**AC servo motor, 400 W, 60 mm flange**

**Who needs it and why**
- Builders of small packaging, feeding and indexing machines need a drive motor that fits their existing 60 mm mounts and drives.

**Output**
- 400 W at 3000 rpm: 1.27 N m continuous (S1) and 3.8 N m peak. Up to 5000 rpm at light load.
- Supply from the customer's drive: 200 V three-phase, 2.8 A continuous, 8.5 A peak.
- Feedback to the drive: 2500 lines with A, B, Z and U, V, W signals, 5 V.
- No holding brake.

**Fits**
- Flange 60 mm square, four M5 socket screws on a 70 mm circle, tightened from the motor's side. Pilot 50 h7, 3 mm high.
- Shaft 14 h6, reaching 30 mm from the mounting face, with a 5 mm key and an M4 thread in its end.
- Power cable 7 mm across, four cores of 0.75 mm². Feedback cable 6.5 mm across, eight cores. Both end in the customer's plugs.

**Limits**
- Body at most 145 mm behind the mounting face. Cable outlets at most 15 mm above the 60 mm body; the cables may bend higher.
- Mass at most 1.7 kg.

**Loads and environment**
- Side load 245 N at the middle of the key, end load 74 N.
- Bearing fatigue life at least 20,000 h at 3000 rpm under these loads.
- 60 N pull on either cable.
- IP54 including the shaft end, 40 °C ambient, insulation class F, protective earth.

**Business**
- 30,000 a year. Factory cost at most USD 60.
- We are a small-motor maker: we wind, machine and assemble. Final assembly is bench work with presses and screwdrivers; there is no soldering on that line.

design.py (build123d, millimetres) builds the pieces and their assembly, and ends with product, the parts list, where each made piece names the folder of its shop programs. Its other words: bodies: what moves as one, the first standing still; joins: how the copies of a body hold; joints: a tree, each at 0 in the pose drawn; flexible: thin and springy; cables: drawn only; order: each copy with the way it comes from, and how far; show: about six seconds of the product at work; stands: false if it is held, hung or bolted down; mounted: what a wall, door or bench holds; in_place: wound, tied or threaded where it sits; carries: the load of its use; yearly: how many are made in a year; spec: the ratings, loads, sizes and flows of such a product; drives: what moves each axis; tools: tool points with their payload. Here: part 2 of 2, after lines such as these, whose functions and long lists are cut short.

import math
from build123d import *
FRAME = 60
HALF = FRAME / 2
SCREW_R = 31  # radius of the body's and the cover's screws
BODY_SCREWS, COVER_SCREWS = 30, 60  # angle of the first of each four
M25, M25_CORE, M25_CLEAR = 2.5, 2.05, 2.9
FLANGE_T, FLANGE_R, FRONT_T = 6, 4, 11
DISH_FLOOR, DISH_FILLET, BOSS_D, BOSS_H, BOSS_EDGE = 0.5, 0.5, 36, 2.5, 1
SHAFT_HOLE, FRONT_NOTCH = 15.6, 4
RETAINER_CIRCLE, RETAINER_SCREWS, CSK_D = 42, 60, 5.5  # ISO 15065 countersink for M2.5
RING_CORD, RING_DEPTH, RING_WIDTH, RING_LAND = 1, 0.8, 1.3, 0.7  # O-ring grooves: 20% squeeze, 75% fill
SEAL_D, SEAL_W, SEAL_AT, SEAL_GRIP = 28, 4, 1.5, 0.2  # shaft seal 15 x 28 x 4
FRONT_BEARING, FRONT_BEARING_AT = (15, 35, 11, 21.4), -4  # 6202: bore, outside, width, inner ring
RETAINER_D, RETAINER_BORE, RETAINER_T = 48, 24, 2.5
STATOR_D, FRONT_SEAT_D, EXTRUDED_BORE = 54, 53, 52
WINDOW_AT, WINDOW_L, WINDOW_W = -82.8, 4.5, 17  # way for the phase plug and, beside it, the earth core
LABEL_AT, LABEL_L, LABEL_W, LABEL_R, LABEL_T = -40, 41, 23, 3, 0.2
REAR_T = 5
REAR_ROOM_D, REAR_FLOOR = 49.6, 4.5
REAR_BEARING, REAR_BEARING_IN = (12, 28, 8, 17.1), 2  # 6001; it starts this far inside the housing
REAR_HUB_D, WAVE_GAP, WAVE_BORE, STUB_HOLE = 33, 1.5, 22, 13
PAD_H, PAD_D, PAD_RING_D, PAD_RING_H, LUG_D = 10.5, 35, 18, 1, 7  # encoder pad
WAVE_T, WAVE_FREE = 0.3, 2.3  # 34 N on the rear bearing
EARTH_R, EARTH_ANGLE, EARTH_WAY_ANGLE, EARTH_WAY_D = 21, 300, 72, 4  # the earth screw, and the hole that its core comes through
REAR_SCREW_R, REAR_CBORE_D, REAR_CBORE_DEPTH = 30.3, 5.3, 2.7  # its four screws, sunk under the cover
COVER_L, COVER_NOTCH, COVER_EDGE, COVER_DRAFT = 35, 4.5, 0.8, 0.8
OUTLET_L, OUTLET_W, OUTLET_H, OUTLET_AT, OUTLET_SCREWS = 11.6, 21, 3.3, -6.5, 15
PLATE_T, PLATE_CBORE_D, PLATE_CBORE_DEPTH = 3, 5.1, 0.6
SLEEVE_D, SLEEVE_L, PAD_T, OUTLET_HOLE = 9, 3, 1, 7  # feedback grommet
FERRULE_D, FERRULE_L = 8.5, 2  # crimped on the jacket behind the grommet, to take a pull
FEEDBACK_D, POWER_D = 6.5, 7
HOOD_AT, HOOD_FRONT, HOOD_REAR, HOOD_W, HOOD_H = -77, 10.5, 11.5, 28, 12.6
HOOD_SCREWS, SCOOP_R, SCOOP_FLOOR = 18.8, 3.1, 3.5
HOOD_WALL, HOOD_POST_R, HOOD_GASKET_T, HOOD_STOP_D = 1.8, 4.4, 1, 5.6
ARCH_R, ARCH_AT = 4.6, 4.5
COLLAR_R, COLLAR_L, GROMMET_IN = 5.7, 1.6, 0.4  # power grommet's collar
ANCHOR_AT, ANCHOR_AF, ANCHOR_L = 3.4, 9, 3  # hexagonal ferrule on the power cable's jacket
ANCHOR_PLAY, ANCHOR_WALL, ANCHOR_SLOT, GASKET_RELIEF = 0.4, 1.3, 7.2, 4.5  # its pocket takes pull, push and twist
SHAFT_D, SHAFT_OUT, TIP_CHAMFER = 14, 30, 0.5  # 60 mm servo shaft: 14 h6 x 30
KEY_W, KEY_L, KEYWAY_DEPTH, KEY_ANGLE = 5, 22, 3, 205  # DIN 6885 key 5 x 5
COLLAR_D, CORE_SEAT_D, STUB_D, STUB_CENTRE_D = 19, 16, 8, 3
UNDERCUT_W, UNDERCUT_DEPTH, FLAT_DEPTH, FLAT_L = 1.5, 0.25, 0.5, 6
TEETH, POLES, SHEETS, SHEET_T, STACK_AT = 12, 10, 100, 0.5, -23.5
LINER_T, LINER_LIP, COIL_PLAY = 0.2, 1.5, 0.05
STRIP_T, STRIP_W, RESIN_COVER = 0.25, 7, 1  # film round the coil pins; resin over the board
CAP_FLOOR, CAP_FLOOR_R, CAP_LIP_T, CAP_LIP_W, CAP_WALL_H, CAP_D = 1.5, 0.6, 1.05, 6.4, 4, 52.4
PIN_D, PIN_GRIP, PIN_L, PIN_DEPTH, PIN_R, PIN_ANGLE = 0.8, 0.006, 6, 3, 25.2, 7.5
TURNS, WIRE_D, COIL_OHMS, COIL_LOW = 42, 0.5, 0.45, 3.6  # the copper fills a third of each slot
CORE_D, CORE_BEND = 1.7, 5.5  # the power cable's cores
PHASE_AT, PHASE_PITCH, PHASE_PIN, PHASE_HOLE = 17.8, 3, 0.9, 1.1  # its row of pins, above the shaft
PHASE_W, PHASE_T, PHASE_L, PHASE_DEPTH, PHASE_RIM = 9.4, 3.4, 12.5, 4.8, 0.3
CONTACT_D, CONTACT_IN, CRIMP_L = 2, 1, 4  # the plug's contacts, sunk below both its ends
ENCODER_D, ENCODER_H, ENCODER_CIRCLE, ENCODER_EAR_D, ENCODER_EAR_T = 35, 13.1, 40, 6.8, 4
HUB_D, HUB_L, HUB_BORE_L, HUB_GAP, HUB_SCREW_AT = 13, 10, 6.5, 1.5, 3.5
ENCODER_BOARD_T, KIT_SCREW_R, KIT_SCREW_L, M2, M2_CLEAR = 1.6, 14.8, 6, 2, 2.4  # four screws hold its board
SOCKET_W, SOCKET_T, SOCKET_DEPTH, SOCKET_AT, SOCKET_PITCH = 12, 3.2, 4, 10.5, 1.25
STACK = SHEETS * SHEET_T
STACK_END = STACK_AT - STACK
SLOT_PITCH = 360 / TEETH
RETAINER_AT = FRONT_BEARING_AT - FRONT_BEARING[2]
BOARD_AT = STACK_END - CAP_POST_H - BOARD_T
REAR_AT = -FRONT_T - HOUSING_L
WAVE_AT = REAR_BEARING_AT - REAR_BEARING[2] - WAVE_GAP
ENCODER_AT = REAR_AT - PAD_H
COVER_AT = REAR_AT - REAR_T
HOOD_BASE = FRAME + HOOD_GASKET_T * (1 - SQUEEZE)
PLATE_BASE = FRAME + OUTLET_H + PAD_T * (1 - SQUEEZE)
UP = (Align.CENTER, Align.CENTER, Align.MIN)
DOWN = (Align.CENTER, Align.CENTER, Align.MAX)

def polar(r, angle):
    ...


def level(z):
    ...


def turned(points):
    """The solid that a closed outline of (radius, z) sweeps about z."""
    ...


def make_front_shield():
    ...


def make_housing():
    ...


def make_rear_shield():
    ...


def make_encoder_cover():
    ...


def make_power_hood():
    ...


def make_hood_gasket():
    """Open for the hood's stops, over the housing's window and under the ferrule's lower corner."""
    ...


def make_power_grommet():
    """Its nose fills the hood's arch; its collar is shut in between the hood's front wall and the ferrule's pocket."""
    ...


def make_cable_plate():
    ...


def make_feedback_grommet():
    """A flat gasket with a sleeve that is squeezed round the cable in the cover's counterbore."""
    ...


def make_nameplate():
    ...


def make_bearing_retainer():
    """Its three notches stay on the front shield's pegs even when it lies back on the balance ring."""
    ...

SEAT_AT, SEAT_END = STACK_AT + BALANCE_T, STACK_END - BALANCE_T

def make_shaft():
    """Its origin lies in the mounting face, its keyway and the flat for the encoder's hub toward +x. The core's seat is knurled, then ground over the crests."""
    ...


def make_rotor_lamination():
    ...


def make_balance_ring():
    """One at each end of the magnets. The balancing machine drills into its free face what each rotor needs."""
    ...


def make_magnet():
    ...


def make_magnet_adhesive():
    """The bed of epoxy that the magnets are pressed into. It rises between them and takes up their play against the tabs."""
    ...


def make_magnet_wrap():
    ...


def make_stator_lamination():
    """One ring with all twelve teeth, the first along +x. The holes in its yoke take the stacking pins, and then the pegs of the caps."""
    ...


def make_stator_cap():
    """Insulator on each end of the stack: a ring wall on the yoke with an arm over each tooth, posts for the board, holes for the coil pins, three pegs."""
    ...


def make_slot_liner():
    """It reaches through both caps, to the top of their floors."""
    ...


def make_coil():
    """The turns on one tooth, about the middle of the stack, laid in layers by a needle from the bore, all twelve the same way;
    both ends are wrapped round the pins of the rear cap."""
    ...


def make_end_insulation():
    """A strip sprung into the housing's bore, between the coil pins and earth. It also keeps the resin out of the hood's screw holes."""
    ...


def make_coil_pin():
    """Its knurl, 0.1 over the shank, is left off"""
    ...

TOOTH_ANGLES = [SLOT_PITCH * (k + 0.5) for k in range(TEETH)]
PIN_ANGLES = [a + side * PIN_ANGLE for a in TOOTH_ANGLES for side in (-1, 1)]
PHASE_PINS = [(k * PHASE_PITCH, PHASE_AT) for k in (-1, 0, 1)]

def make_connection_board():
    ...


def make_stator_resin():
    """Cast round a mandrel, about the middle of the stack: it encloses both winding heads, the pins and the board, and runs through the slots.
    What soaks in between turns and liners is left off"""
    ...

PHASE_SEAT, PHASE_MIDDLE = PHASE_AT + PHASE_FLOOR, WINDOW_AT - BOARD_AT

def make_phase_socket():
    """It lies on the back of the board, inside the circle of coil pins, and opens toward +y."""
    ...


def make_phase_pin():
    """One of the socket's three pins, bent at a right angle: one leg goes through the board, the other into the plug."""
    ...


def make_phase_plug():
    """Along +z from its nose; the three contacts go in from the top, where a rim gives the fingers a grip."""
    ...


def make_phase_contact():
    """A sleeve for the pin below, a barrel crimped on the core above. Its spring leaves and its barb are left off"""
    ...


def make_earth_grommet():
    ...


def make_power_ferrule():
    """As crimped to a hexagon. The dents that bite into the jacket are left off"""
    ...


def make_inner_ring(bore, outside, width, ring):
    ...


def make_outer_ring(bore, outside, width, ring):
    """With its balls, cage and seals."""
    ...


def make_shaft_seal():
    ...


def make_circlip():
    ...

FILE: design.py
def make_wave_washer():
    """Three waves, pressed from WAVE_FREE to WAVE_GAP; drawn only 0.2 into their bearing"""
    high = WAVE_GAP + 0.2
    rims = [Edge.make_spline([Vector(*polar(r, a), (high - WAVE_T) * (1 - math.cos(math.radians(3 * a))) / 2) for a in range(0, 360, 15)], periodic=True)
            for r in (WAVE_BORE / 2, REAR_BEARING[1] / 2 - 0.3)]
    with BuildPart() as part:
        add(Solid.extrude(Face.make_surface_from_curves(*rims), (0, 0, WAVE_T)))
    return part.part


def make_o_ring(bore):
    with BuildPart() as part:
        Torus((bore + RING_CORD) / 2, RING_CORD / 2)
    return part.part


def make_key():
    with BuildPart() as part:
        with BuildSketch(Plane.YZ):
            SlotOverall(2 * KEY_L, KEY_W, rotation=90)
            split(bisect_by=Plane.XZ, keep=Keep.TOP)
        extrude(amount=KEY_W)
        chamfer(part.edges().group_by(Axis.X)[-1], 0.25)
    return part.part


def make_cap_screw(d, length):
    head, key = {2.5: (4.5, 2), 3: (5.5, 2.5)}[d]
    with BuildPart() as part:
        Cylinder(head / 2, d, align=UP)
        chamfer(part.edges().sort_by(Axis.Z)[-1], d / 12)
        Cylinder(d / 2, length, align=DOWN)
        chamfer(part.edges().sort_by(Axis.Z)[0], 0.12 * d)
        with BuildSketch(level(d)):
            RegularPolygon(key / 2, 6, major_radius=False)
        extrude(amount=-0.55 * d, mode=Mode.SUBTRACT)
    return part.part


def cross_recess(d):
    with BuildPart() as recess:
        with BuildSketch():
            Rectangle(d, d / 4)
            Rectangle(d / 4, d)
        extrude(amount=-0.55 * d)
        Cone(d / 6, d / 2, 0.55 * d, align=DOWN, mode=Mode.INTERSECT)
    return recess.part


def make_pan_screw(d, length):
    head, high = {2: (4, 1.6), 2.5: (5, 2.1), 3: (5.6, 2.4)}[d]
    with BuildPart() as part:
        Cylinder(head / 2, high, align=UP)
        fillet(part.edges().sort_by(Axis.Z)[-1], high / 2)
        Cylinder(d / 2, length, align=DOWN)
        chamfer(part.edges().sort_by(Axis.Z)[0], 0.12 * d)
        with Locations((0, 0, high)):
            add(cross_recess(d), mode=Mode.SUBTRACT)
    return part.part


def make_retainer_screw():
    length, head = DISH_FLOOR - RETAINER_AT + RETAINER_T, 4.7
    with BuildPart() as part:
        add(turned([(0, 0), (head / 2, 0), (head / 2, (head - CSK_D) / 2), (M25 / 2, (M25 - CSK_D) / 2), (M25 / 2, 0.3 - length), (M25 / 2 - 0.3, -length), (0, -length)]))
        add(cross_recess(M25), mode=Mode.SUBTRACT)
    return part.part


def make_set_screw():
    with BuildPart() as part:
        Cylinder(1.5, 3, align=DOWN)
        chamfer(part.edges().sort_by(Axis.Z)[0], 0.36)
        with BuildSketch():
            RegularPolygon(0.75, 6, major_radius=False)
        extrude(amount=-1.2, mode=Mode.SUBTRACT)
    return part.part


def make_plain_ring(bore, outside, length):
    with BuildPart() as part:
        Cylinder(outside / 2, length, align=UP)
        Hole(bore / 2)
    return part.part


LUG_T, LUG_L, BARREL_D, BARREL_L, LOCK_WASHER_T = 0.8, 9.5, 3, 4.5, 0.4


def make_earth_lug():
    with BuildPart() as part:
        with BuildSketch():
            Circle(2.75)
            Rectangle(LUG_L - BARREL_L + 0.5, BARREL_D - 0.6, align=(Align.MIN, Align.CENTER))
            Circle(1.6, mode=Mode.SUBTRACT)
        extrude(amount=LUG_T)
        with BuildSketch(Plane.YZ.offset(LUG_L)):
            with Locations((0, BARREL_D / 2 + 0.1)):
                Circle(BARREL_D / 2)
                Circle(CORE_D / 2, mode=Mode.SUBTRACT)
        extrude(amount=-BARREL_L)
    return part.part


KIT_SCREWS = [polar(KIT_SCREW_R, 45 + 90 * k) for k in range(4)]


def make_encoder_body():
    """Its foot at z = 0; the socket of its board opens toward +y."""
    with BuildPart() as part:
        with BuildSketch():
            SlotCenterToCenter(ENCODER_CIRCLE, ENCODER_EAR_D)
        extrude(amount=-ENCODER_EAR_T)
        Cylinder(ENCODER_D / 2, ENCODER_H, align=DOWN)
        with Locations((0, 0, -ENCODER_EAR_T)):
            with PolarLocations(ENCODER_CIRCLE / 2, 2):
                Hole(3.2 / 2)
                Cylinder(3.1, ENCODER_H, align=DOWN, mode=Mode.SUBTRACT)
        Hole((PAD_RING_D + 0.1) / 2)
        with Locations([(x, y, -ENCODER_H) for x, y in KIT_SCREWS]):
            Cylinder(M2 / 2, KIT_SCREW_L, align=UP, mode=Mode.SUBTRACT)
        with Locations((0, ENCODER_D / 2, -SOCKET_AT)):
            Box(SOCKET_W, SOCKET_DEPTH, SOCKET_T, align=(Align.CENTER, Align.MAX, Align.CENTER), mode=Mode.SUBTRACT)
    return part.part


def make_encoder_board():
    with BuildPart() as part:
        Cylinder(ENCODER_D / 2, ENCODER_BOARD_T, align=DOWN)
        with PolarLocations(ENCODER_CIRCLE / 2, 2):
            Hole(3.1)
        with Locations(KIT_SCREWS):
            Hole(M2_CLEAR / 2)
        Box(5, 5, 0.8, align=UP)
    return part.part


def make_encoder_hub():
    """It carries the sensing magnet in its closed end."""
    with BuildPart() as part:
        Cylinder(HUB_D / 2, HUB_L, align=DOWN)
        Cylinder(STUB_D / 2, HUB_BORE_L, align=DOWN, mode=Mode.SUBTRACT)
        for plane in (Plane.YZ, Plane.ZX):
            with BuildSketch(plane.shift_origin((0, 0, -HUB_SCREW_AT))):
                Circle(1.5)
            extrude(amount=HUB_D, mode=Mode.SUBTRACT)
    return part.part


def make_encoder_plug():
    with BuildPart() as part:
        Box(SOCKET_W - 0.1, SOCKET_T - 0.1, SOCKET_DEPTH + 1, align=UP)
    return part.part


PLUG_PITCH, PLUG_L = 4.2, 22


def make_plug(ways):
    """A square latching plug of ways x ways contacts, along +x from its back, lying with its latch up."""
    side = ways * PLUG_PITCH + 1.6
    with BuildPart() as part:
        Box(PLUG_L, side, side, align=(Align.MIN, Align.CENTER, Align.CENTER))
        with BuildSketch(Plane.YZ.offset(PLUG_L)):
            with GridLocations(PLUG_PITCH, PLUG_PITCH, ways, ways):
                Rectangle(3.4, 3.4)
        extrude(amount=-PLUG_L / 2, mode=Mode.SUBTRACT)
        with BuildSketch(Plane.XZ):
            with Locations((PLUG_L / 2, side / 2)):
                Polygon((-1, 0), (1, 0), (1, 1.6), (8, 1.6), (8, 0.6), (10, 1.6), (10, 2.6), (-6, 2.6), (-6, 1.6), (-1, 1.6), align=None)
        extrude(amount=2, both=True)
    return part.part


# Places: the shaft lies along +x, the mounting face at x = 0

def on_axis(x, angle=0, r=0, back=False):
    """A place at station x, r from the shaft at that angle; back turns the piece's z to the rear."""
    return Location(Plane((x, 0, HALF), (0, 1, 0), (1, 0, 0))) * Rot(0, 0, angle) * Pos(r, 0, 0) * Rot(180 * back, 0, 0)


def spot(x, angle, r):
    y, z = polar(r, angle)
    return [x, y, HALF + z]


def fours(first):
    return [first + 90 * k for k in range(4)]


OUTLET_X = COVER_AT + OUTLET_AT
POWER_Z, GROMMET_AT = HOOD_BASE + ARCH_AT, HOOD_AT + HOOD_FRONT - HOOD_WALL - GROMMET_IN
JACKET_END = HOOD_AT + ANCHOR_AT - (ANCHOR_L + ANCHOR_PLAY) / 2 - ANCHOR_WALL
FEEDBACK_END = FRAME + OUTLET_H - SLEEVE_L - FERRULE_L
LUG_PLACE = on_axis(ENCODER_AT - LOCK_WASHER_T, EARTH_ANGLE, EARTH_R, True) * Rot(0, 0, -100)
POWER_PLUG_PLACE = Location((-170, -58, PLUG_PITCH + 0.8), (0, 0, 90))
FEEDBACK_PLUG_PLACE = Location((-152, -66, 1.5 * PLUG_PITCH + 0.8), (0, 0, 95))

if __name__ == "__main__":
    stator_sheet, rotor_sheet, magnet = make_stator_lamination(), make_rotor_lamination(), make_magnet()
    cap, liner, coil, pin, balance_ring = make_stator_cap(), make_slot_liner(), make_coil(), make_coil_pin(), make_balance_ring()
    body_screw, rear_screw, cover_screw = make_cap_screw(3, 16), make_cap_screw(2.5, 10), make_cap_screw(3, 35)
    hood_screw, plate_screw, encoder_screw = make_pan_screw(3, 8), make_pan_screw(2.5, 8), make_pan_screw(3, 10)
    retainer_screw, set_screw, kit_screw = make_retainer_screw(), make_set_screw(), make_pan_screw(M2, KIT_SCREW_L)
    phase_pin, contact = make_phase_pin(), make_phase_contact()
    middle, hub_screws = STACK_AT - STACK / 2, ENCODER_AT - HUB_GAP - HUB_SCREW_AT
    assembly = Compound(children=[
        on_axis(-FRONT_T) * make_housing(),  # Housing-1
        on_axis(0) * make_front_shield(),  # Front shield-1
        on_axis(REAR_AT) * make_rear_shield(),  # Rear shield-1
        on_axis(COVER_AT) * make_encoder_cover(),  # Encoder cover-1
        on_axis(-FRONT_T - RING_LAND - RING_WIDTH / 2) * make_o_ring(FRONT_SEAT_D - 2 * RING_CORD),  # Front ring-1
        on_axis(REAR_AT + RING_LAND + RING_WIDTH / 2) * make_o_ring(STATOR_D - 2 * RING_CORD),  # Rear ring-1
        on_axis(COVER_AT - RING_LAND - RING_WIDTH / 2) * make_o_ring(STATOR_D - 2 * RING_CORD),  # Rear ring-2
        *[on_axis(-FRONT_NOTCH, a, SCREW_R) * body_screw for a in fours(BODY_SCREWS)],  # Body screw
        *[on_axis(REAR_AT - REAR_T + REAR_CBORE_DEPTH, a, REAR_SCREW_R, True) * rear_screw for a in fours(BODY_SCREWS)],  # Rear screw
        *[on_axis(COVER_AT - COVER_L + COVER_NOTCH, a, SCREW_R, True) * cover_screw for a in fours(COVER_SCREWS)],  # Cover screw
        Pos(LABEL_AT, 0, FRAME) * make_nameplate(),  # Nameplate-1
        Pos(HOOD_AT, 0, FRAME) * make_hood_gasket(),  # Hood gasket-1
        Pos(HOOD_AT, 0, HOOD_BASE) * make_power_hood(),  # Power hood-1
        Location(Plane.YZ.offset(GROMMET_AT)) * Pos(0, HOOD_BASE) * make_power_grommet(),  # Power grommet-1
        Location(Plane.YZ.offset(HOOD_AT + ANCHOR_AT)) * Pos(0, POWER_Z) * make_power_ferrule(),  # Power ferrule-1
        *[Pos(HOOD_AT, side * HOOD_SCREWS / 2, HOOD_BASE + SCOOP_FLOOR) * hood_screw for side in (1, -1)],  # Hood screw
        Pos(OUTLET_X, 0, FRAME + OUTLET_H) * make_feedback_grommet(),  # Feedback grommet-1
        Pos(OUTLET_X, 0, FEEDBACK_END) * make_plain_ring(FEEDBACK_D, FERRULE_D, FERRULE_L),  # Feedback ferrule-1
        Pos(OUTLET_X, 0, PLATE_BASE) * make_cable_plate(),  # Cable plate-1
        *[Pos(OUTLET_X, side * OUTLET_SCREWS / 2, PLATE_BASE + PLATE_T - PLATE_CBORE_DEPTH) * plate_screw for side in (1, -1)],  # Plate screw
        on_axis(0, KEY_ANGLE) * make_shaft(),  # Shaft-1
        on_axis(SHAFT_OUT, KEY_ANGLE, SHAFT_D / 2 - KEYWAY_DEPTH) * make_key(),  # Key-1
        on_axis(SEAL_AT) * make_shaft_seal(),  # Shaft seal-1
        on_axis(FRONT_BEARING_AT) * make_circlip(),  # Circlip-1
        on_axis(RETAINER_AT) * make_inner_ring(*FRONT_BEARING),  # Front inner ring-1
        on_axis(RETAINER_AT) * make_outer_ring(*FRONT_BEARING),  # Front outer ring-1
        on_axis(RETAINER_AT - RETAINER_T) * make_bearing_retainer(),  # Bearing retainer-1
        *[on_axis(DISH_FLOOR, RETAINER_SCREWS + 120 * k, RETAINER_CIRCLE / 2) * retainer_screw for k in range(3)],  # Retainer screw
        on_axis(WAVE_AT + WAVE_GAP) * make_inner_ring(*REAR_BEARING),  # Rear inner ring-1
        on_axis(WAVE_AT + WAVE_GAP) * make_outer_ring(*REAR_BEARING),  # Rear outer ring-1
        on_axis(WAVE_AT) * make_wave_washer(),  # Wave washer-1
        *[on_axis(STACK_AT - SHEET_T * (k + 1)) * rotor_sheet for k in range(SHEETS)],  # Rotor lamination
        *[on_axis(x) * balance_ring for x in (STACK_AT, SEAT_END)],  # Balance ring
        *[on_axis(STACK_END, 360 / POLES * k) * magnet for k in range(POLES)],  # Magnet
        on_axis(STACK_END) * make_magnet_adhesive(),  # Magnet adhesive-1
        on_axis(STACK_END) * make_magnet_wrap(),  # Magnet wrap-1
        *[on_axis(STACK_AT - SHEET_T * (k + 1), TOOTH_ANGLES[0]) * stator_sheet for k in range(SHEETS)],  # Stator lamination
        *[on_axis(x, TOOTH_ANGLES[0], back=back) * cap for x, back in ((STACK_AT, False), (STACK_END, True))],  # Stator cap
        *[on_axis(middle, SLOT_PITCH * k) * liner for k in range(TEETH)],  # Slot liner
        *[on_axis(STACK_END - CAP_WALL_H + PIN_DEPTH, a, PIN_R) * pin for a in PIN_ANGLES],  # Coil pin
        *[on_axis(middle, a) * coil for a in TOOTH_ANGLES],  # Coil
        on_axis(BOARD_AT) * make_connection_board(),  # Connection board-1
        on_axis(STACK_END) * make_end_insulation(),  # End insulation-1
        on_axis(middle) * make_stator_resin(),  # Stator resin-1
        on_axis(BOARD_AT) * make_phase_socket(),  # Phase socket-1
        *[on_axis(BOARD_AT) * Pos(x, y) * phase_pin for x, y in PHASE_PINS],  # Phase pin
        Pos(WINDOW_AT, 0, HALF + PHASE_SEAT) * make_phase_plug(),  # Phase plug-1
        *[Pos(WINDOW_AT, x, HALF + PHASE_SEAT + CONTACT_IN) * contact for x, _ in PHASE_PINS],  # Phase contact
        on_axis(REAR_AT - REAR_FLOOR, EARTH_WAY_ANGLE, EARTH_R) * make_earth_grommet(),  # Earth grommet-1
        LUG_PLACE * Pos(0, 0, -LOCK_WASHER_T) * make_plain_ring(3.2, 6, LOCK_WASHER_T),  # Earth washer-1
        LUG_PLACE * make_earth_lug(),  # Earth lug-1
        LUG_PLACE * Pos(0, 0, LUG_T) * make_pan_screw(3, 6),  # Earth screw-1
        on_axis(ENCODER_AT - HUB_GAP, KEY_ANGLE) * make_encoder_hub(),  # Encoder hub-1
        *[on_axis(hub_screws, KEY_ANGLE + turn, STUB_D / 2 + 3 - flat) * Rot(0, 90, 0) * set_screw for turn, flat in ((0, FLAT_DEPTH), (90, 0))],  # Hub screw
        on_axis(ENCODER_AT, 180) * make_encoder_body(),  # Encoder body-1
        on_axis(ENCODER_AT - ENCODER_H) * make_encoder_board(),  # Encoder board-1
        *[on_axis(ENCODER_AT - ENCODER_H - ENCODER_BOARD_T, back=True) * Pos(x, y) * kit_screw for x, y in KIT_SCREWS],  # Encoder board screw
        *[on_axis(ENCODER_AT - ENCODER_EAR_T, a, ENCODER_CIRCLE / 2, True) * encoder_screw for a in (0, 180)],  # Encoder screw
        Location(spot(ENCODER_AT - SOCKET_AT, 270, ENCODER_D / 2 - SOCKET_DEPTH), (180, 0, 90)) * make_encoder_plug(),  # Encoder plug-1
        POWER_PLUG_PLACE * make_plug(2),  # Power plug-1
        FEEDBACK_PLUG_PLACE * make_plug(3),  # Feedback plug-1
    ])


def copies(name, count, first=1):
    return [f"{name}-{k}" for k in range(first, first + count)]


def put(what, way=None, travel=0):
    step = {"put": [what] if isinstance(what, str) else what}
    return {**step, "from": way, "travel": travel} if way else step


def outward(angle):
    return [0, *polar(1, angle)]


def lead(d, colour, points):
    return {"d": d, "finish": colour, "through": [["frame", list(at), list(way)] for at, way in points]}


def along(place, x, y=0, z=0):
    """A point of a placed piece, and the way that its x points."""
    at, ahead = (place * Pos(x, y, z)).position, (place * Pos(x + 1, y, z)).position
    return at, ahead - at


def round_about(x, angle, r, way, rise=0):
    return spot(x, angle, r), [rise, *polar(way, angle + 90)]


def phase_core(k, colour):
    """U, V or W: out of the jacket and down into its contact in the phase plug."""
    side, top = (0, 1, -1)[k], HALF + PHASE_SEAT + PHASE_L
    return lead(CORE_D, colour, [((JACKET_END, side * (CORE_D + 0.1), POWER_Z + 1.5), BACK),
                                 *[((WINDOW_AT, side * PHASE_PITCH, z), DOWNWARD) for z in (top, top - CONTACT_IN - CRIMP_L)]])


def earth_core(colour):
    """Down beside the phase plug, back through the rear shield, and round the encoder to its lug: long enough to be threaded before the shield meets the shaft."""
    (_, y, z), loop = spot(0, EARTH_WAY_ANGLE, EARTH_R), ENCODER_AT - ENCODER_EAR_T - 4.5
    at, ahead = along(LUG_PLACE, LUG_L, 0, BARREL_D / 2 + 0.1)
    return lead(CORE_D, colour, [((JACKET_END, 1.5, POWER_Z - 0.6), (-1, 0.5, 0)), ((WINDOW_AT, y, FRAME - 1.5), DOWNWARD), ((WINDOW_AT, y, z + CORE_BEND), DOWNWARD),
                                 ((WINDOW_AT - CORE_BEND, y, z), BACK), ((ENCODER_AT, y, z), BACK), round_about(loop, 45, EARTH_R, -1), round_about(loop, 0, EARTH_R, -1),
                                 (at, -ahead), (at - ahead * 3, -ahead)])


def plug_core(k, colour):
    y, z = ((k % 2) - 0.5), ((k // 2) - 0.5)
    return lead(CORE_D, colour, [along(POWER_PLUG_PLACE, -STRIPPED, 2 * y, 2 * z), along(POWER_PLUG_PLACE, 0, PLUG_PITCH * y, PLUG_PITCH * z)])


def feedback_core(k, colour):
    """Round the back of the encoder to the socket on its underside: slack to draw the cover off and unplug."""
    y, socket, behind, clear = (k - 3.5) * SOCKET_PITCH, ENCODER_AT - SOCKET_AT, ENCODER_AT - ENCODER_H - 9, ENCODER_D / 2 + 5
    return lead(0.7, colour, [((OUTLET_X + (k % 2 - 0.5), y / 2.3, FEEDBACK_END), DOWNWARD), ((OUTLET_X - 4.7, y * 0.8, FRAME - 6.8), (-1, 0, -0.15)),
                              ((behind + 6, y, HALF + clear), BACK), ((behind, y, HALF + clear - 6), DOWNWARD), ((behind, y, HALF - clear + 6), DOWNWARD),
                              ((socket - 4, y, HALF - clear), FORWARD), ((socket, y, HALF - ENCODER_D / 2 - 1), UPWARD)])


FORWARD, BACK, UPWARD, DOWNWARD = [1, 0, 0], [-1, 0, 0], [0, 0, 1], [0, 0, -1]
STRIPPED = 16
POWER_COLOURS = ["red plastic", "white plastic", "black plastic", "green plastic"]
FEEDBACK_COLOURS = [f"{c} plastic" for c in ("red", "black", "green", "yellow", "blue", "brown", "white", "grey")]
ROTOR_SHEETS, STATOR_SHEETS = copies("Rotor lamination", SHEETS), copies("Stator lamination", SHEETS)
MAGNETS, BALANCE_RINGS = copies("Magnet", POLES), copies("Balance ring", 2)
CAPS, LINERS, COILS, PINS = copies("Stator cap", 2), copies("Slot liner", TEETH), copies("Coil", TEETH), copies("Coil pin", 2 * TEETH)
POTTED = ["Housing-1", "End insulation-1", "Connection board-1", *CAPS, *LINERS, *COILS]
SOCKET, PLUG = ["Phase socket-1", *copies("Phase pin", 3)], ["Phase plug-1", *copies("Phase contact", 3)]
PAINT, SCREW = "black paint", "blackened steel"
HEADER, CRIMP_PLUG = "keyed side-entry header 3-way, pitch 3, 300 V 9 A", "keyed crimp plug 3-way, pitch 3, 300 V 9 A"
ENCODER = "magnetic encoder kit 35 mm, 2500 lines, ABZ and UVW on three pairs, five pole pairs, programmable zero, 5 V 20 mA"


def stacked(sheets):
    """The sheets are stacked on a mandrel with pins, clamped and baked at 190 C: their bonding varnish makes one part of them."""
    return [put(sheets[0]), *[put(sheet, BACK, 3) for sheet in sheets[1:]]]


product = {
    "name": "AC servo motor, 60 mm flange, 400 W",
    "yearly": 30000,
    "pieces": {
        "Housing": {"folder": "housing", "material": "aluminium 6063-T6", "finish": PAINT},
        # Its face, pilot and seats are turned after painting, and so are bright; that second colour is left off
        "Front shield": {"folder": "front_shield", "material": "aluminium A380", "finish": PAINT},
        "Rear shield": {"folder": "rear_shield", "material": "aluminium A380", "finish": PAINT},
        "Encoder cover": {"folder": "encoder_cover", "material": "aluminium A380", "finish": PAINT},
        # The hood insulates, and so needs no earth.
        "Power hood": {"folder": "power_hood", "material": "PA6-GF30 V0", "finish": "black plastic"},
        "Cable plate": {"folder": "cable_plate", "material": "PA6-GF30", "finish": "black plastic"},
        "Hood gasket": {"folder": "hood_gasket", "material": "rubber NBR", "finish": "black rubber"},
        "Power grommet": {"folder": "power_grommet", "material": "rubber NBR", "finish": "black rubber"},
        "Feedback grommet": {"folder": "feedback_grommet", "material": "rubber NBR", "finish": "black rubber"},
        "Nameplate": {"folder": "nameplate", "material": "PET", "finish": "#d5d9de plastic"},
        "Shaft": {"folder": "shaft", "material": "steel C45", "finish": "blackened steel"},
        "Bearing retainer": {"folder": "bearing_retainer", "material": "mild steel S235", "finish": "zinc steel"},
        "Rotor lamination": {"folder": "rotor_lamination", "material": "electrical steel M400-50A", "finish": "steel"},
        "Stator lamination": {"folder": "stator_lamination", "material": "electrical steel M400-50A", "finish": "steel"},
        "Balance ring": {"folder": "balance_ring", "material": "aluminium 5052-H32", "finish": "aluminium"},
        "Stator cap": {"folder": "stator_cap", "material": "PBT-GF30 V0", "finish": "#e6dcc0 plastic"},
        "Slot liner": {"bought": f"creased slot insulation, aramid and polyester laminate {LINER_T}, class F, 7 kV", "material": "PET", "finish": "white plastic", "grams": 0.35},
        "End insulation": {"bought": f"insulating strip {STRIP_W} wide, aramid and polyester laminate {STRIP_T}, class F", "material": "PET", "finish": "white plastic", "grams": 0.4},
        "Stator resin": {"bought": "epoxy potting resin, mineral-filled, class F", "material": "epoxy", "finish": "#3a3d40 plastic", "grams": 34},
        "Connection board": {"folder": "connection_board", "material": "FR4", "finish": "green"},
        "Coil": {"bought": f"enamelled copper winding wire {WIRE_D} mm, grade 2, class F, {TURNS} turns, {COIL_OHMS} ohm", "material": "copper", "finish": "copper", "grams": 9.2},
        "Coil pin": {"bought": f"knurled terminal pin {PIN_D} x {PIN_L}, tinned brass", "material": "brass", "finish": "tin", "grams": 0.03},
        "Magnet": {"bought": "arc magnet NdFeB N42SH, 7 x 2.5 x 50, nickel-plated", "material": "neodymium", "finish": "nickel", "grams": 6.6},
        "Magnet adhesive": {"bought": "heat-curing epoxy adhesive for magnets, class F", "material": "epoxy", "finish": "grey plastic", "grams": 2.7},
        "Magnet wrap": {"bought": "glass-fibre banding tape 0.15, epoxy", "material": "glass fibre", "finish": "#d9cf9a plastic", "grams": 1.3},
        "Front inner ring": {"bought": "BEARING 6202"},
        "Front outer ring": {"bought": "BEARING 6202"},
        "Rear inner ring": {"bought": "BEARING 6001"},
        "Rear outer ring": {"bought": "BEARING 6001"},
        "Circlip": {"bought": "circlip DIN 471 15 x 1", "material": "spring steel", "finish": SCREW, "grams": 0.7, "flexible": True},
        "Wave washer": {"bought": f"wave spring washer 22 x 27.4 x {WAVE_T}, free height {WAVE_FREE}, for a 28 mm bearing", "material": "spring steel", "finish": SCREW, "grams": 0.4, "flexible": True},
        "Shaft seal": {"bought": "radial shaft seal 15 x 28 x 4, NBR", "material": "rubber NBR", "finish": "black rubber", "grams": 2.5},
        "Front ring": {"bought": "ORING 51x1", "material": "rubber NBR"},
        "Rear ring": {"bought": "ORING 52x1", "material": "rubber NBR"},
        "Key": {"bought": f"parallel key DIN 6885 {KEY_W} x {KEY_W} x {KEY_L}, one end round", "material": "steel", "finish": "steel", "grams": 4.2},
        # All screws but the earth's have a locking patch. On the hood's and the retainer's, which lead inside, it also seals thread and head.
        "Body screw": {"bought": "ISO4762 M3x16", "finish": SCREW},
        "Rear screw": {"bought": "ISO4762 M2.5x10", "finish": SCREW},
        "Cover screw": {"bought": "ISO4762 M3x35", "finish": SCREW},
        "Hood screw": {"bought": "ISO7045 M3x8", "finish": SCREW},
        "Plate screw": {"bought": "ISO7045 M2.5x8", "finish": SCREW},
        "Encoder screw": {"bought": "ISO7045 M3x10"},
        "Earth screw": {"bought": "ISO7045 M3x6"},
        "Hub screw": {"bought": "ISO4026 M3x3"},
        "Retainer screw": {"bought": "countersunk cross-recess screw ISO 7046 M2.5 x 18", "material": "steel", "finish": SCREW, "grams": 0.7,
                           "threads": [{"male": True, "d": 2.5, "pitch": 0.45, "from": [0, 0, (M25 - CSK_D) / 2], "to": [0, 0, RETAINER_AT - RETAINER_T - DISH_FLOOR]}]},
        # Its teeth are left off
        "Earth washer": {"bought": "serrated lock washer DIN 6798 A 3.2", "material": "spring steel", "finish": "zinc steel", "grams": 0.06},
        "Power ferrule": {"bought": "hexagonal crimp ferrule for a 7 mm cable, tinned brass", "material": "brass", "finish": "tin", "grams": 0.8},
        "Feedback ferrule": {"bought": "crimp ferrule for a 6.5 mm cable, tinned brass", "material": "brass", "finish": "tin", "grams": 0.4},
        "Earth lug": {"bought": "earth ring terminal M3, 0.75 mm2, tinned copper", "material": "copper", "finish": "tin", "grams": 0.4},
        "Encoder body": {"bought": ENCODER, "material": "PBT-GF30", "finish": "dark grey plastic", "grams": 13,
                         "threads": [{"male": False, "d": M2, "pitch": 0.4, "from": [x, y, -ENCODER_H], "to": [x, y, KIT_SCREW_L - ENCODER_H]} for x, y in KIT_SCREWS]},
        "Encoder board": {"bought": ENCODER, "material": "FR4", "finish": "green plastic", "grams": 4},
        "Encoder board screw": {"bought": ENCODER, "material": "steel", "finish": "zinc steel", "grams": 0.25,
                                "threads": [{"male": True, "d": M2, "pitch": 0.4, "from": [0, 0, 0], "to": [0, 0, -KIT_SCREW_L]}]},
        "Encoder hub": {"bought": "encoder magnet hub 13 x 10, bore 8", "material": "brass", "finish": "brass", "grams": 8,
                        "threads": [{"male": False, "d": 3, "pitch": 0.5, "from": [*polar(STUB_D / 2, a), -HUB_SCREW_AT], "to": [*polar(HUB_D / 2, a), -HUB_SCREW_AT]} for a in (0, 90)]},
        "Encoder plug": {"bought": "keyed crimp plug 8-way, pitch 1.25", "material": "PA6", "finish": "white plastic", "grams": 0.3},
        "Earth grommet": {"bought": "rubber grommet for a 4 mm hole, bore 2", "material": "rubber NBR", "finish": "black rubber", "grams": 0.1},
        "Phase socket": {"bought": HEADER, "material": "PBT-GF30 V0", "finish": "black plastic", "grams": 0.4},
        "Phase pin": {"bought": HEADER, "material": "brass", "finish": "tin", "grams": 0.05},
        "Phase plug": {"bought": CRIMP_PLUG, "material": "PBT-GF30 V0", "finish": "white plastic", "grams": 0.4},
        "Phase contact": {"bought": CRIMP_PLUG, "material": "brass", "finish": "tin", "grams": 0.15},
        "Power plug": {"bought": "keyed latching plug 4-way, pitch 4.2, 600 V 9 A", "material": "PA6", "finish": "white plastic", "grams": 3},
        "Feedback plug": {"bought": "keyed latching plug 9-way, pitch 4.2", "material": "PA6", "finish": "white plastic", "grams": 6},
    },
    "bodies": {
        "frame": ["Housing-1"],
        "rotor": ["Shaft-1", "Key-1", "Circlip-1", "Front inner ring-1", "Rear inner ring-1", *ROTOR_SHEETS, *MAGNETS, "Magnet adhesive-1", "Magnet wrap-1",
                  *BALANCE_RINGS, "Encoder hub-1", *copies("Hub screw", 2)],
    },

    "joins": [
        # The sheets hold to each other by their epoxy bonding varnish, class F; the rotor core is pressed on the ground crests of a knurl.
        *[[a, b, "glue"] for stack in (ROTOR_SHEETS, STATOR_SHEETS) for a, b in zip(stack, stack[1:])],
        *[[sheet, "Shaft-1", "press"] for sheet in ROTOR_SHEETS],
        # The housing is shrunk over the stator core, on a retaining adhesive that holds when heat takes up the interference.
        *[[sheet, "Housing-1", "press"] for sheet in (STATOR_SHEETS[0], STATOR_SHEETS[-1])], *[[sheet, "Housing-1", "glue"] for sheet in STATOR_SHEETS[1:-1]],
        # The magnets are bonded with epoxy to the core and, at their ends, to the balance rings; the wrap backs the bond up.
        *[["Magnet adhesive-1", other, "glue"] for other in (*ROTOR_SHEETS, *MAGNETS)],
        *[[magnet, other, "glue"] for magnet in MAGNETS for other in (*BALANCE_RINGS, "Magnet wrap-1")],
        *[[ring, "Shaft-1", "glue"] for ring in BALANCE_RINGS],
        *[["Stator resin-1", other, "glue"] for other in POTTED],
        *[[coil, CAPS[1], "tie"] for coil in COILS],
        *[[pin, CAPS[1], "press"] for pin in PINS],
        *[[pin, other, "solder"] for k, pin in enumerate(PINS) for other in (COILS[k // 2], "Connection board-1")],
        ["Front inner ring-1", "Shaft-1", "press"], ["Rear inner ring-1", "Shaft-1", "press"], ["Key-1", "Shaft-1", "press"],
        ["Shaft seal-1", "Front shield-1", "press"], ["Nameplate-1", "Housing-1", "glue"],
        *[[pin, "Connection board-1", "solder"] for pin in SOCKET[1:]],
        # Each plug is held by a friction latch and its contacts
        ["Encoder plug-1", "Encoder body-1", "press"], ["Phase plug-1", "Phase socket-1", "press"],
    ],
    "joints": [{"name": "shaft", "type": "hinge", "on": "frame", "moves": "rotor", "at": [0, 0, HALF], "axis": FORWARD}],
    # Four teeth and 1.8 ohm a phase, in star. With the magnets at 100 C: 17 V a phase at 1000 rpm, 1.3 N m at 2.8 A, 3.8 N m at 8.5 A; 3000 rpm rated, 5000 at most.
    "drives": [{"joint": "shaft", "by": ["Coil-1", "Magnet-1"], "rated": 1.27, "peak": 3.8, "speed": 3000 * 6, "brake": False}],
    "tools": [{"on": "Shaft-1", "at": [SHAFT_OUT - KEY_L / 2, 0, HALF], "payload_kg": 25}],
    # Motor rail: 200 V three-phase from the servo drive's inverter, 2.8 A rated, 8.5 A peak; power plug, power cable 4 x 0.75 mm2,
    #   cores U (red), V (white) and W (black) to the phase plug, and by its socket to the connection board, which joins the twelve coils in star.
    # Earth: the green core, unbroken, to a ring lug on a serrated washer, under a screw of its own on a face of the rear shield that is turned
    #   after painting; bare spigots, joint faces and screw seats bond the rest.
    # Encoder rail: 5 V, 20 mA from the drive; feedback plug, shielded cable 8 x 28 AWG (5 V, 0 V, three line pairs), encoder plug.
    # No brake and no fan. Fuses, overload trip, stop button and safe torque off belong to the drive, in its own cabinet.
    "cables": [
        lead(POWER_D, "black plastic", [((JACKET_END, 0, POWER_Z), FORWARD), ((HOOD_AT + HOOD_FRONT, 0, POWER_Z), FORWARD), ((-57, -11, 65), (0.1, -1, 0)),
                                        ((-59, -31, 65), (-0.25, -1, 0)), ((-65, -51, 62), (-0.15, -1, -0.3)), ((-66, -75, 52), (0.05, -1, -0.6)),
                                        ((-64, -102, 35), (-0.1, -1, -0.75)), ((-88, -130, 9), (-1, -0.5, -0.5)), ((-140, -126, 4), (-1, 0.5, 0)),
                                        along(POWER_PLUG_PLACE, -STRIPPED)]),
        lead(FEEDBACK_D, "black plastic", [((OUTLET_X, 0, FEEDBACK_END), UPWARD), ((OUTLET_X, 0, PLATE_BASE + PLATE_T), UPWARD), ((-96, -8, 74), (0.5, -1, -0.1)),
                                           ((-88.5, -26, 67), (0.35, -1, -0.45)), ((-82, -55, 49), (0.25, -1, -0.75)), ((-74, -84, 24), (0.15, -1, -1)),
                                           ((-80, -102, 8), (-0.8, -0.7, -0.5)), ((-120, -110, 4), (-1, 0.2, 0)), along(FEEDBACK_PLUG_PLACE, 0)]),
        *[phase_core(k, colour) for k, colour in enumerate(POWER_COLOURS[:3])], earth_core(POWER_COLOURS[3]),
        *[plug_core(k, colour) for k, colour in enumerate(POWER_COLOURS)],
        *[feedback_core(k, colour) for k, colour in enumerate(FEEDBACK_COLOURS)],
    ],
    "order": [
        put("Housing-1"),
        {"group": "stator", "steps": [
            *stacked(STATOR_SHEETS), put(CAPS[0], FORWARD, 10), put(CAPS[1], BACK, 10), put(PINS, BACK, 8), put(LINERS, BACK, 65),
            *[{"put": [coil], "in_place": "wound"} for coil in COILS],
            {"group": "board", "steps": [put("Connection board-1"), put(SOCKET, BACK, 10)]}, put("@board", BACK, 10)]},
        # The stator goes in with its socket under the window, and is potted under vacuum while a plug of the potting tool shuts both.
        put("@stator", BACK, 80), put("End insulation-1", BACK, 20), {"put": ["Stator resin-1"], "in_place": "poured"},
        {"group": "front end", "steps": [
            put("Front shield-1"), put("Shaft seal-1", BACK, 20), put("Front ring-1", BACK, 10),
            {"group": "shaft", "steps": [
                put("Shaft-1"), put(BALANCE_RINGS[0], BACK, 90),
                {"group": "rotor core", "steps": stacked(ROTOR_SHEETS)}, put("@rotor core", BACK, 90), {"put": ["Magnet adhesive-1"], "in_place": "poured"},
                *[put(magnet, outward(360 / POLES * k), 10) for k, magnet in enumerate(MAGNETS)], put(BALANCE_RINGS[1], BACK, 35),
                {"put": ["Magnet wrap-1"], "in_place": "wound"},
                # Cured, the rotor is balanced on its journals to G2.5 (1.8 g mm): each hole 4 x 3 in a balance ring corrects 1.2 g mm.
                put("Bearing retainer-1", FORWARD, 50), put(["Front inner ring-1", "Front outer ring-1"], FORWARD, 50), put("Circlip-1", FORWARD, 40),
                put(["Rear inner ring-1", "Rear outer ring-1"], BACK, 25)]},
            # A greased sleeve over keyway and shoulder leads the seal's lip on to its track. The retainer is gripped by its rim, which stays free.
            put("@shaft", BACK, 50), put(copies("Retainer screw", 3), FORWARD, 25)]},
        put("@front end", FORWARD, 110), put(copies("Body screw", 4), FORWARD, 20),
        # The power cable comes with grommet, ferrule and phase plug on it. Its earth core is threaded through window and rear shield.
        put("Hood gasket-1", UPWARD, 10), put(PLUG, UPWARD, 20), put("Power ferrule-1", UPWARD, 15), put("Power grommet-1", UPWARD, 15),
        {"group": "rear end", "steps": [put("Rear shield-1"), put("Rear ring-1", FORWARD, 10), put("Rear ring-2", BACK, 10),
                                        put("Earth grommet-1", BACK, 10), put("Wave washer-1", FORWARD, 15)]},
        put("@rear end", BACK, 30), put(copies("Rear screw", 4), BACK, 15),
        put("Power hood-1", UPWARD, 20), put(copies("Hood screw", 2), UPWARD, 20),
        put("Encoder hub-1", BACK, 15), put("Hub screw-1", outward(KEY_ANGLE), 8), put("Hub screw-2", outward(KEY_ANGLE + 90), 8),
        put(["Encoder body-1", "Encoder board-1", *copies("Encoder board screw", 4)], BACK, 20), put(copies("Encoder screw", 2), BACK, 25),
        # The lug is crimped on the earth core and screwed down from behind, in the open.
        put("Earth washer-1", BACK, 25), put("Earth lug-1", BACK, 25), put("Earth screw-1", BACK, 25),
        # The feedback cable is threaded through plate, grommet and cover before its cores go into the plug; here they follow the cover
        put("Encoder plug-1", DOWNWARD, 8), put("Encoder cover-1", BACK, 40), put(copies("Cover screw", 4), BACK, 40),
        put("Feedback ferrule-1", UPWARD, 10), put("Feedback grommet-1", UPWARD, 10), put("Cable plate-1", UPWARD, 10), put(copies("Plate screw", 2), UPWARD, 15),
        put("Key-1", outward(KEY_ANGLE), 10), put("Nameplate-1", UPWARD, 10), put(["Power plug-1", "Feedback plug-1"], UPWARD, 20),
    ],
    "show": [{"move": {"shaft": 90}, "seconds": 0.7}, {"move": {"shaft": 180}, "seconds": 0.7}, {"move": {"shaft": 0}, "seconds": 1},
             {"move": {"shaft": 1440}, "seconds": 3.6, "steady": True}],
    "carries": [{"on": ["Shaft-1"], "newtons": 245}],
    "stands": False,
    "mounted": ["Front shield-1"],
    "spec": {
        "grams": 1480, "volts": 200, "watts": 400, "ip": 54,
        "mates": [["Front shield-1", "PCD 70"], ["Shaft-1", "M4"]],
        "loads": [{"on": "Shaft-1", "newtons": 245, "way": DOWNWARD, "at": [SHAFT_OUT - KEY_L / 2, 0, HALF]},
                  {"on": "Shaft-1", "newtons": 74, "way": BACK, "at": [SHAFT_OUT, 0, HALF]}, {"joint": "shaft", "newton_metres": 3.8}],
    },
}
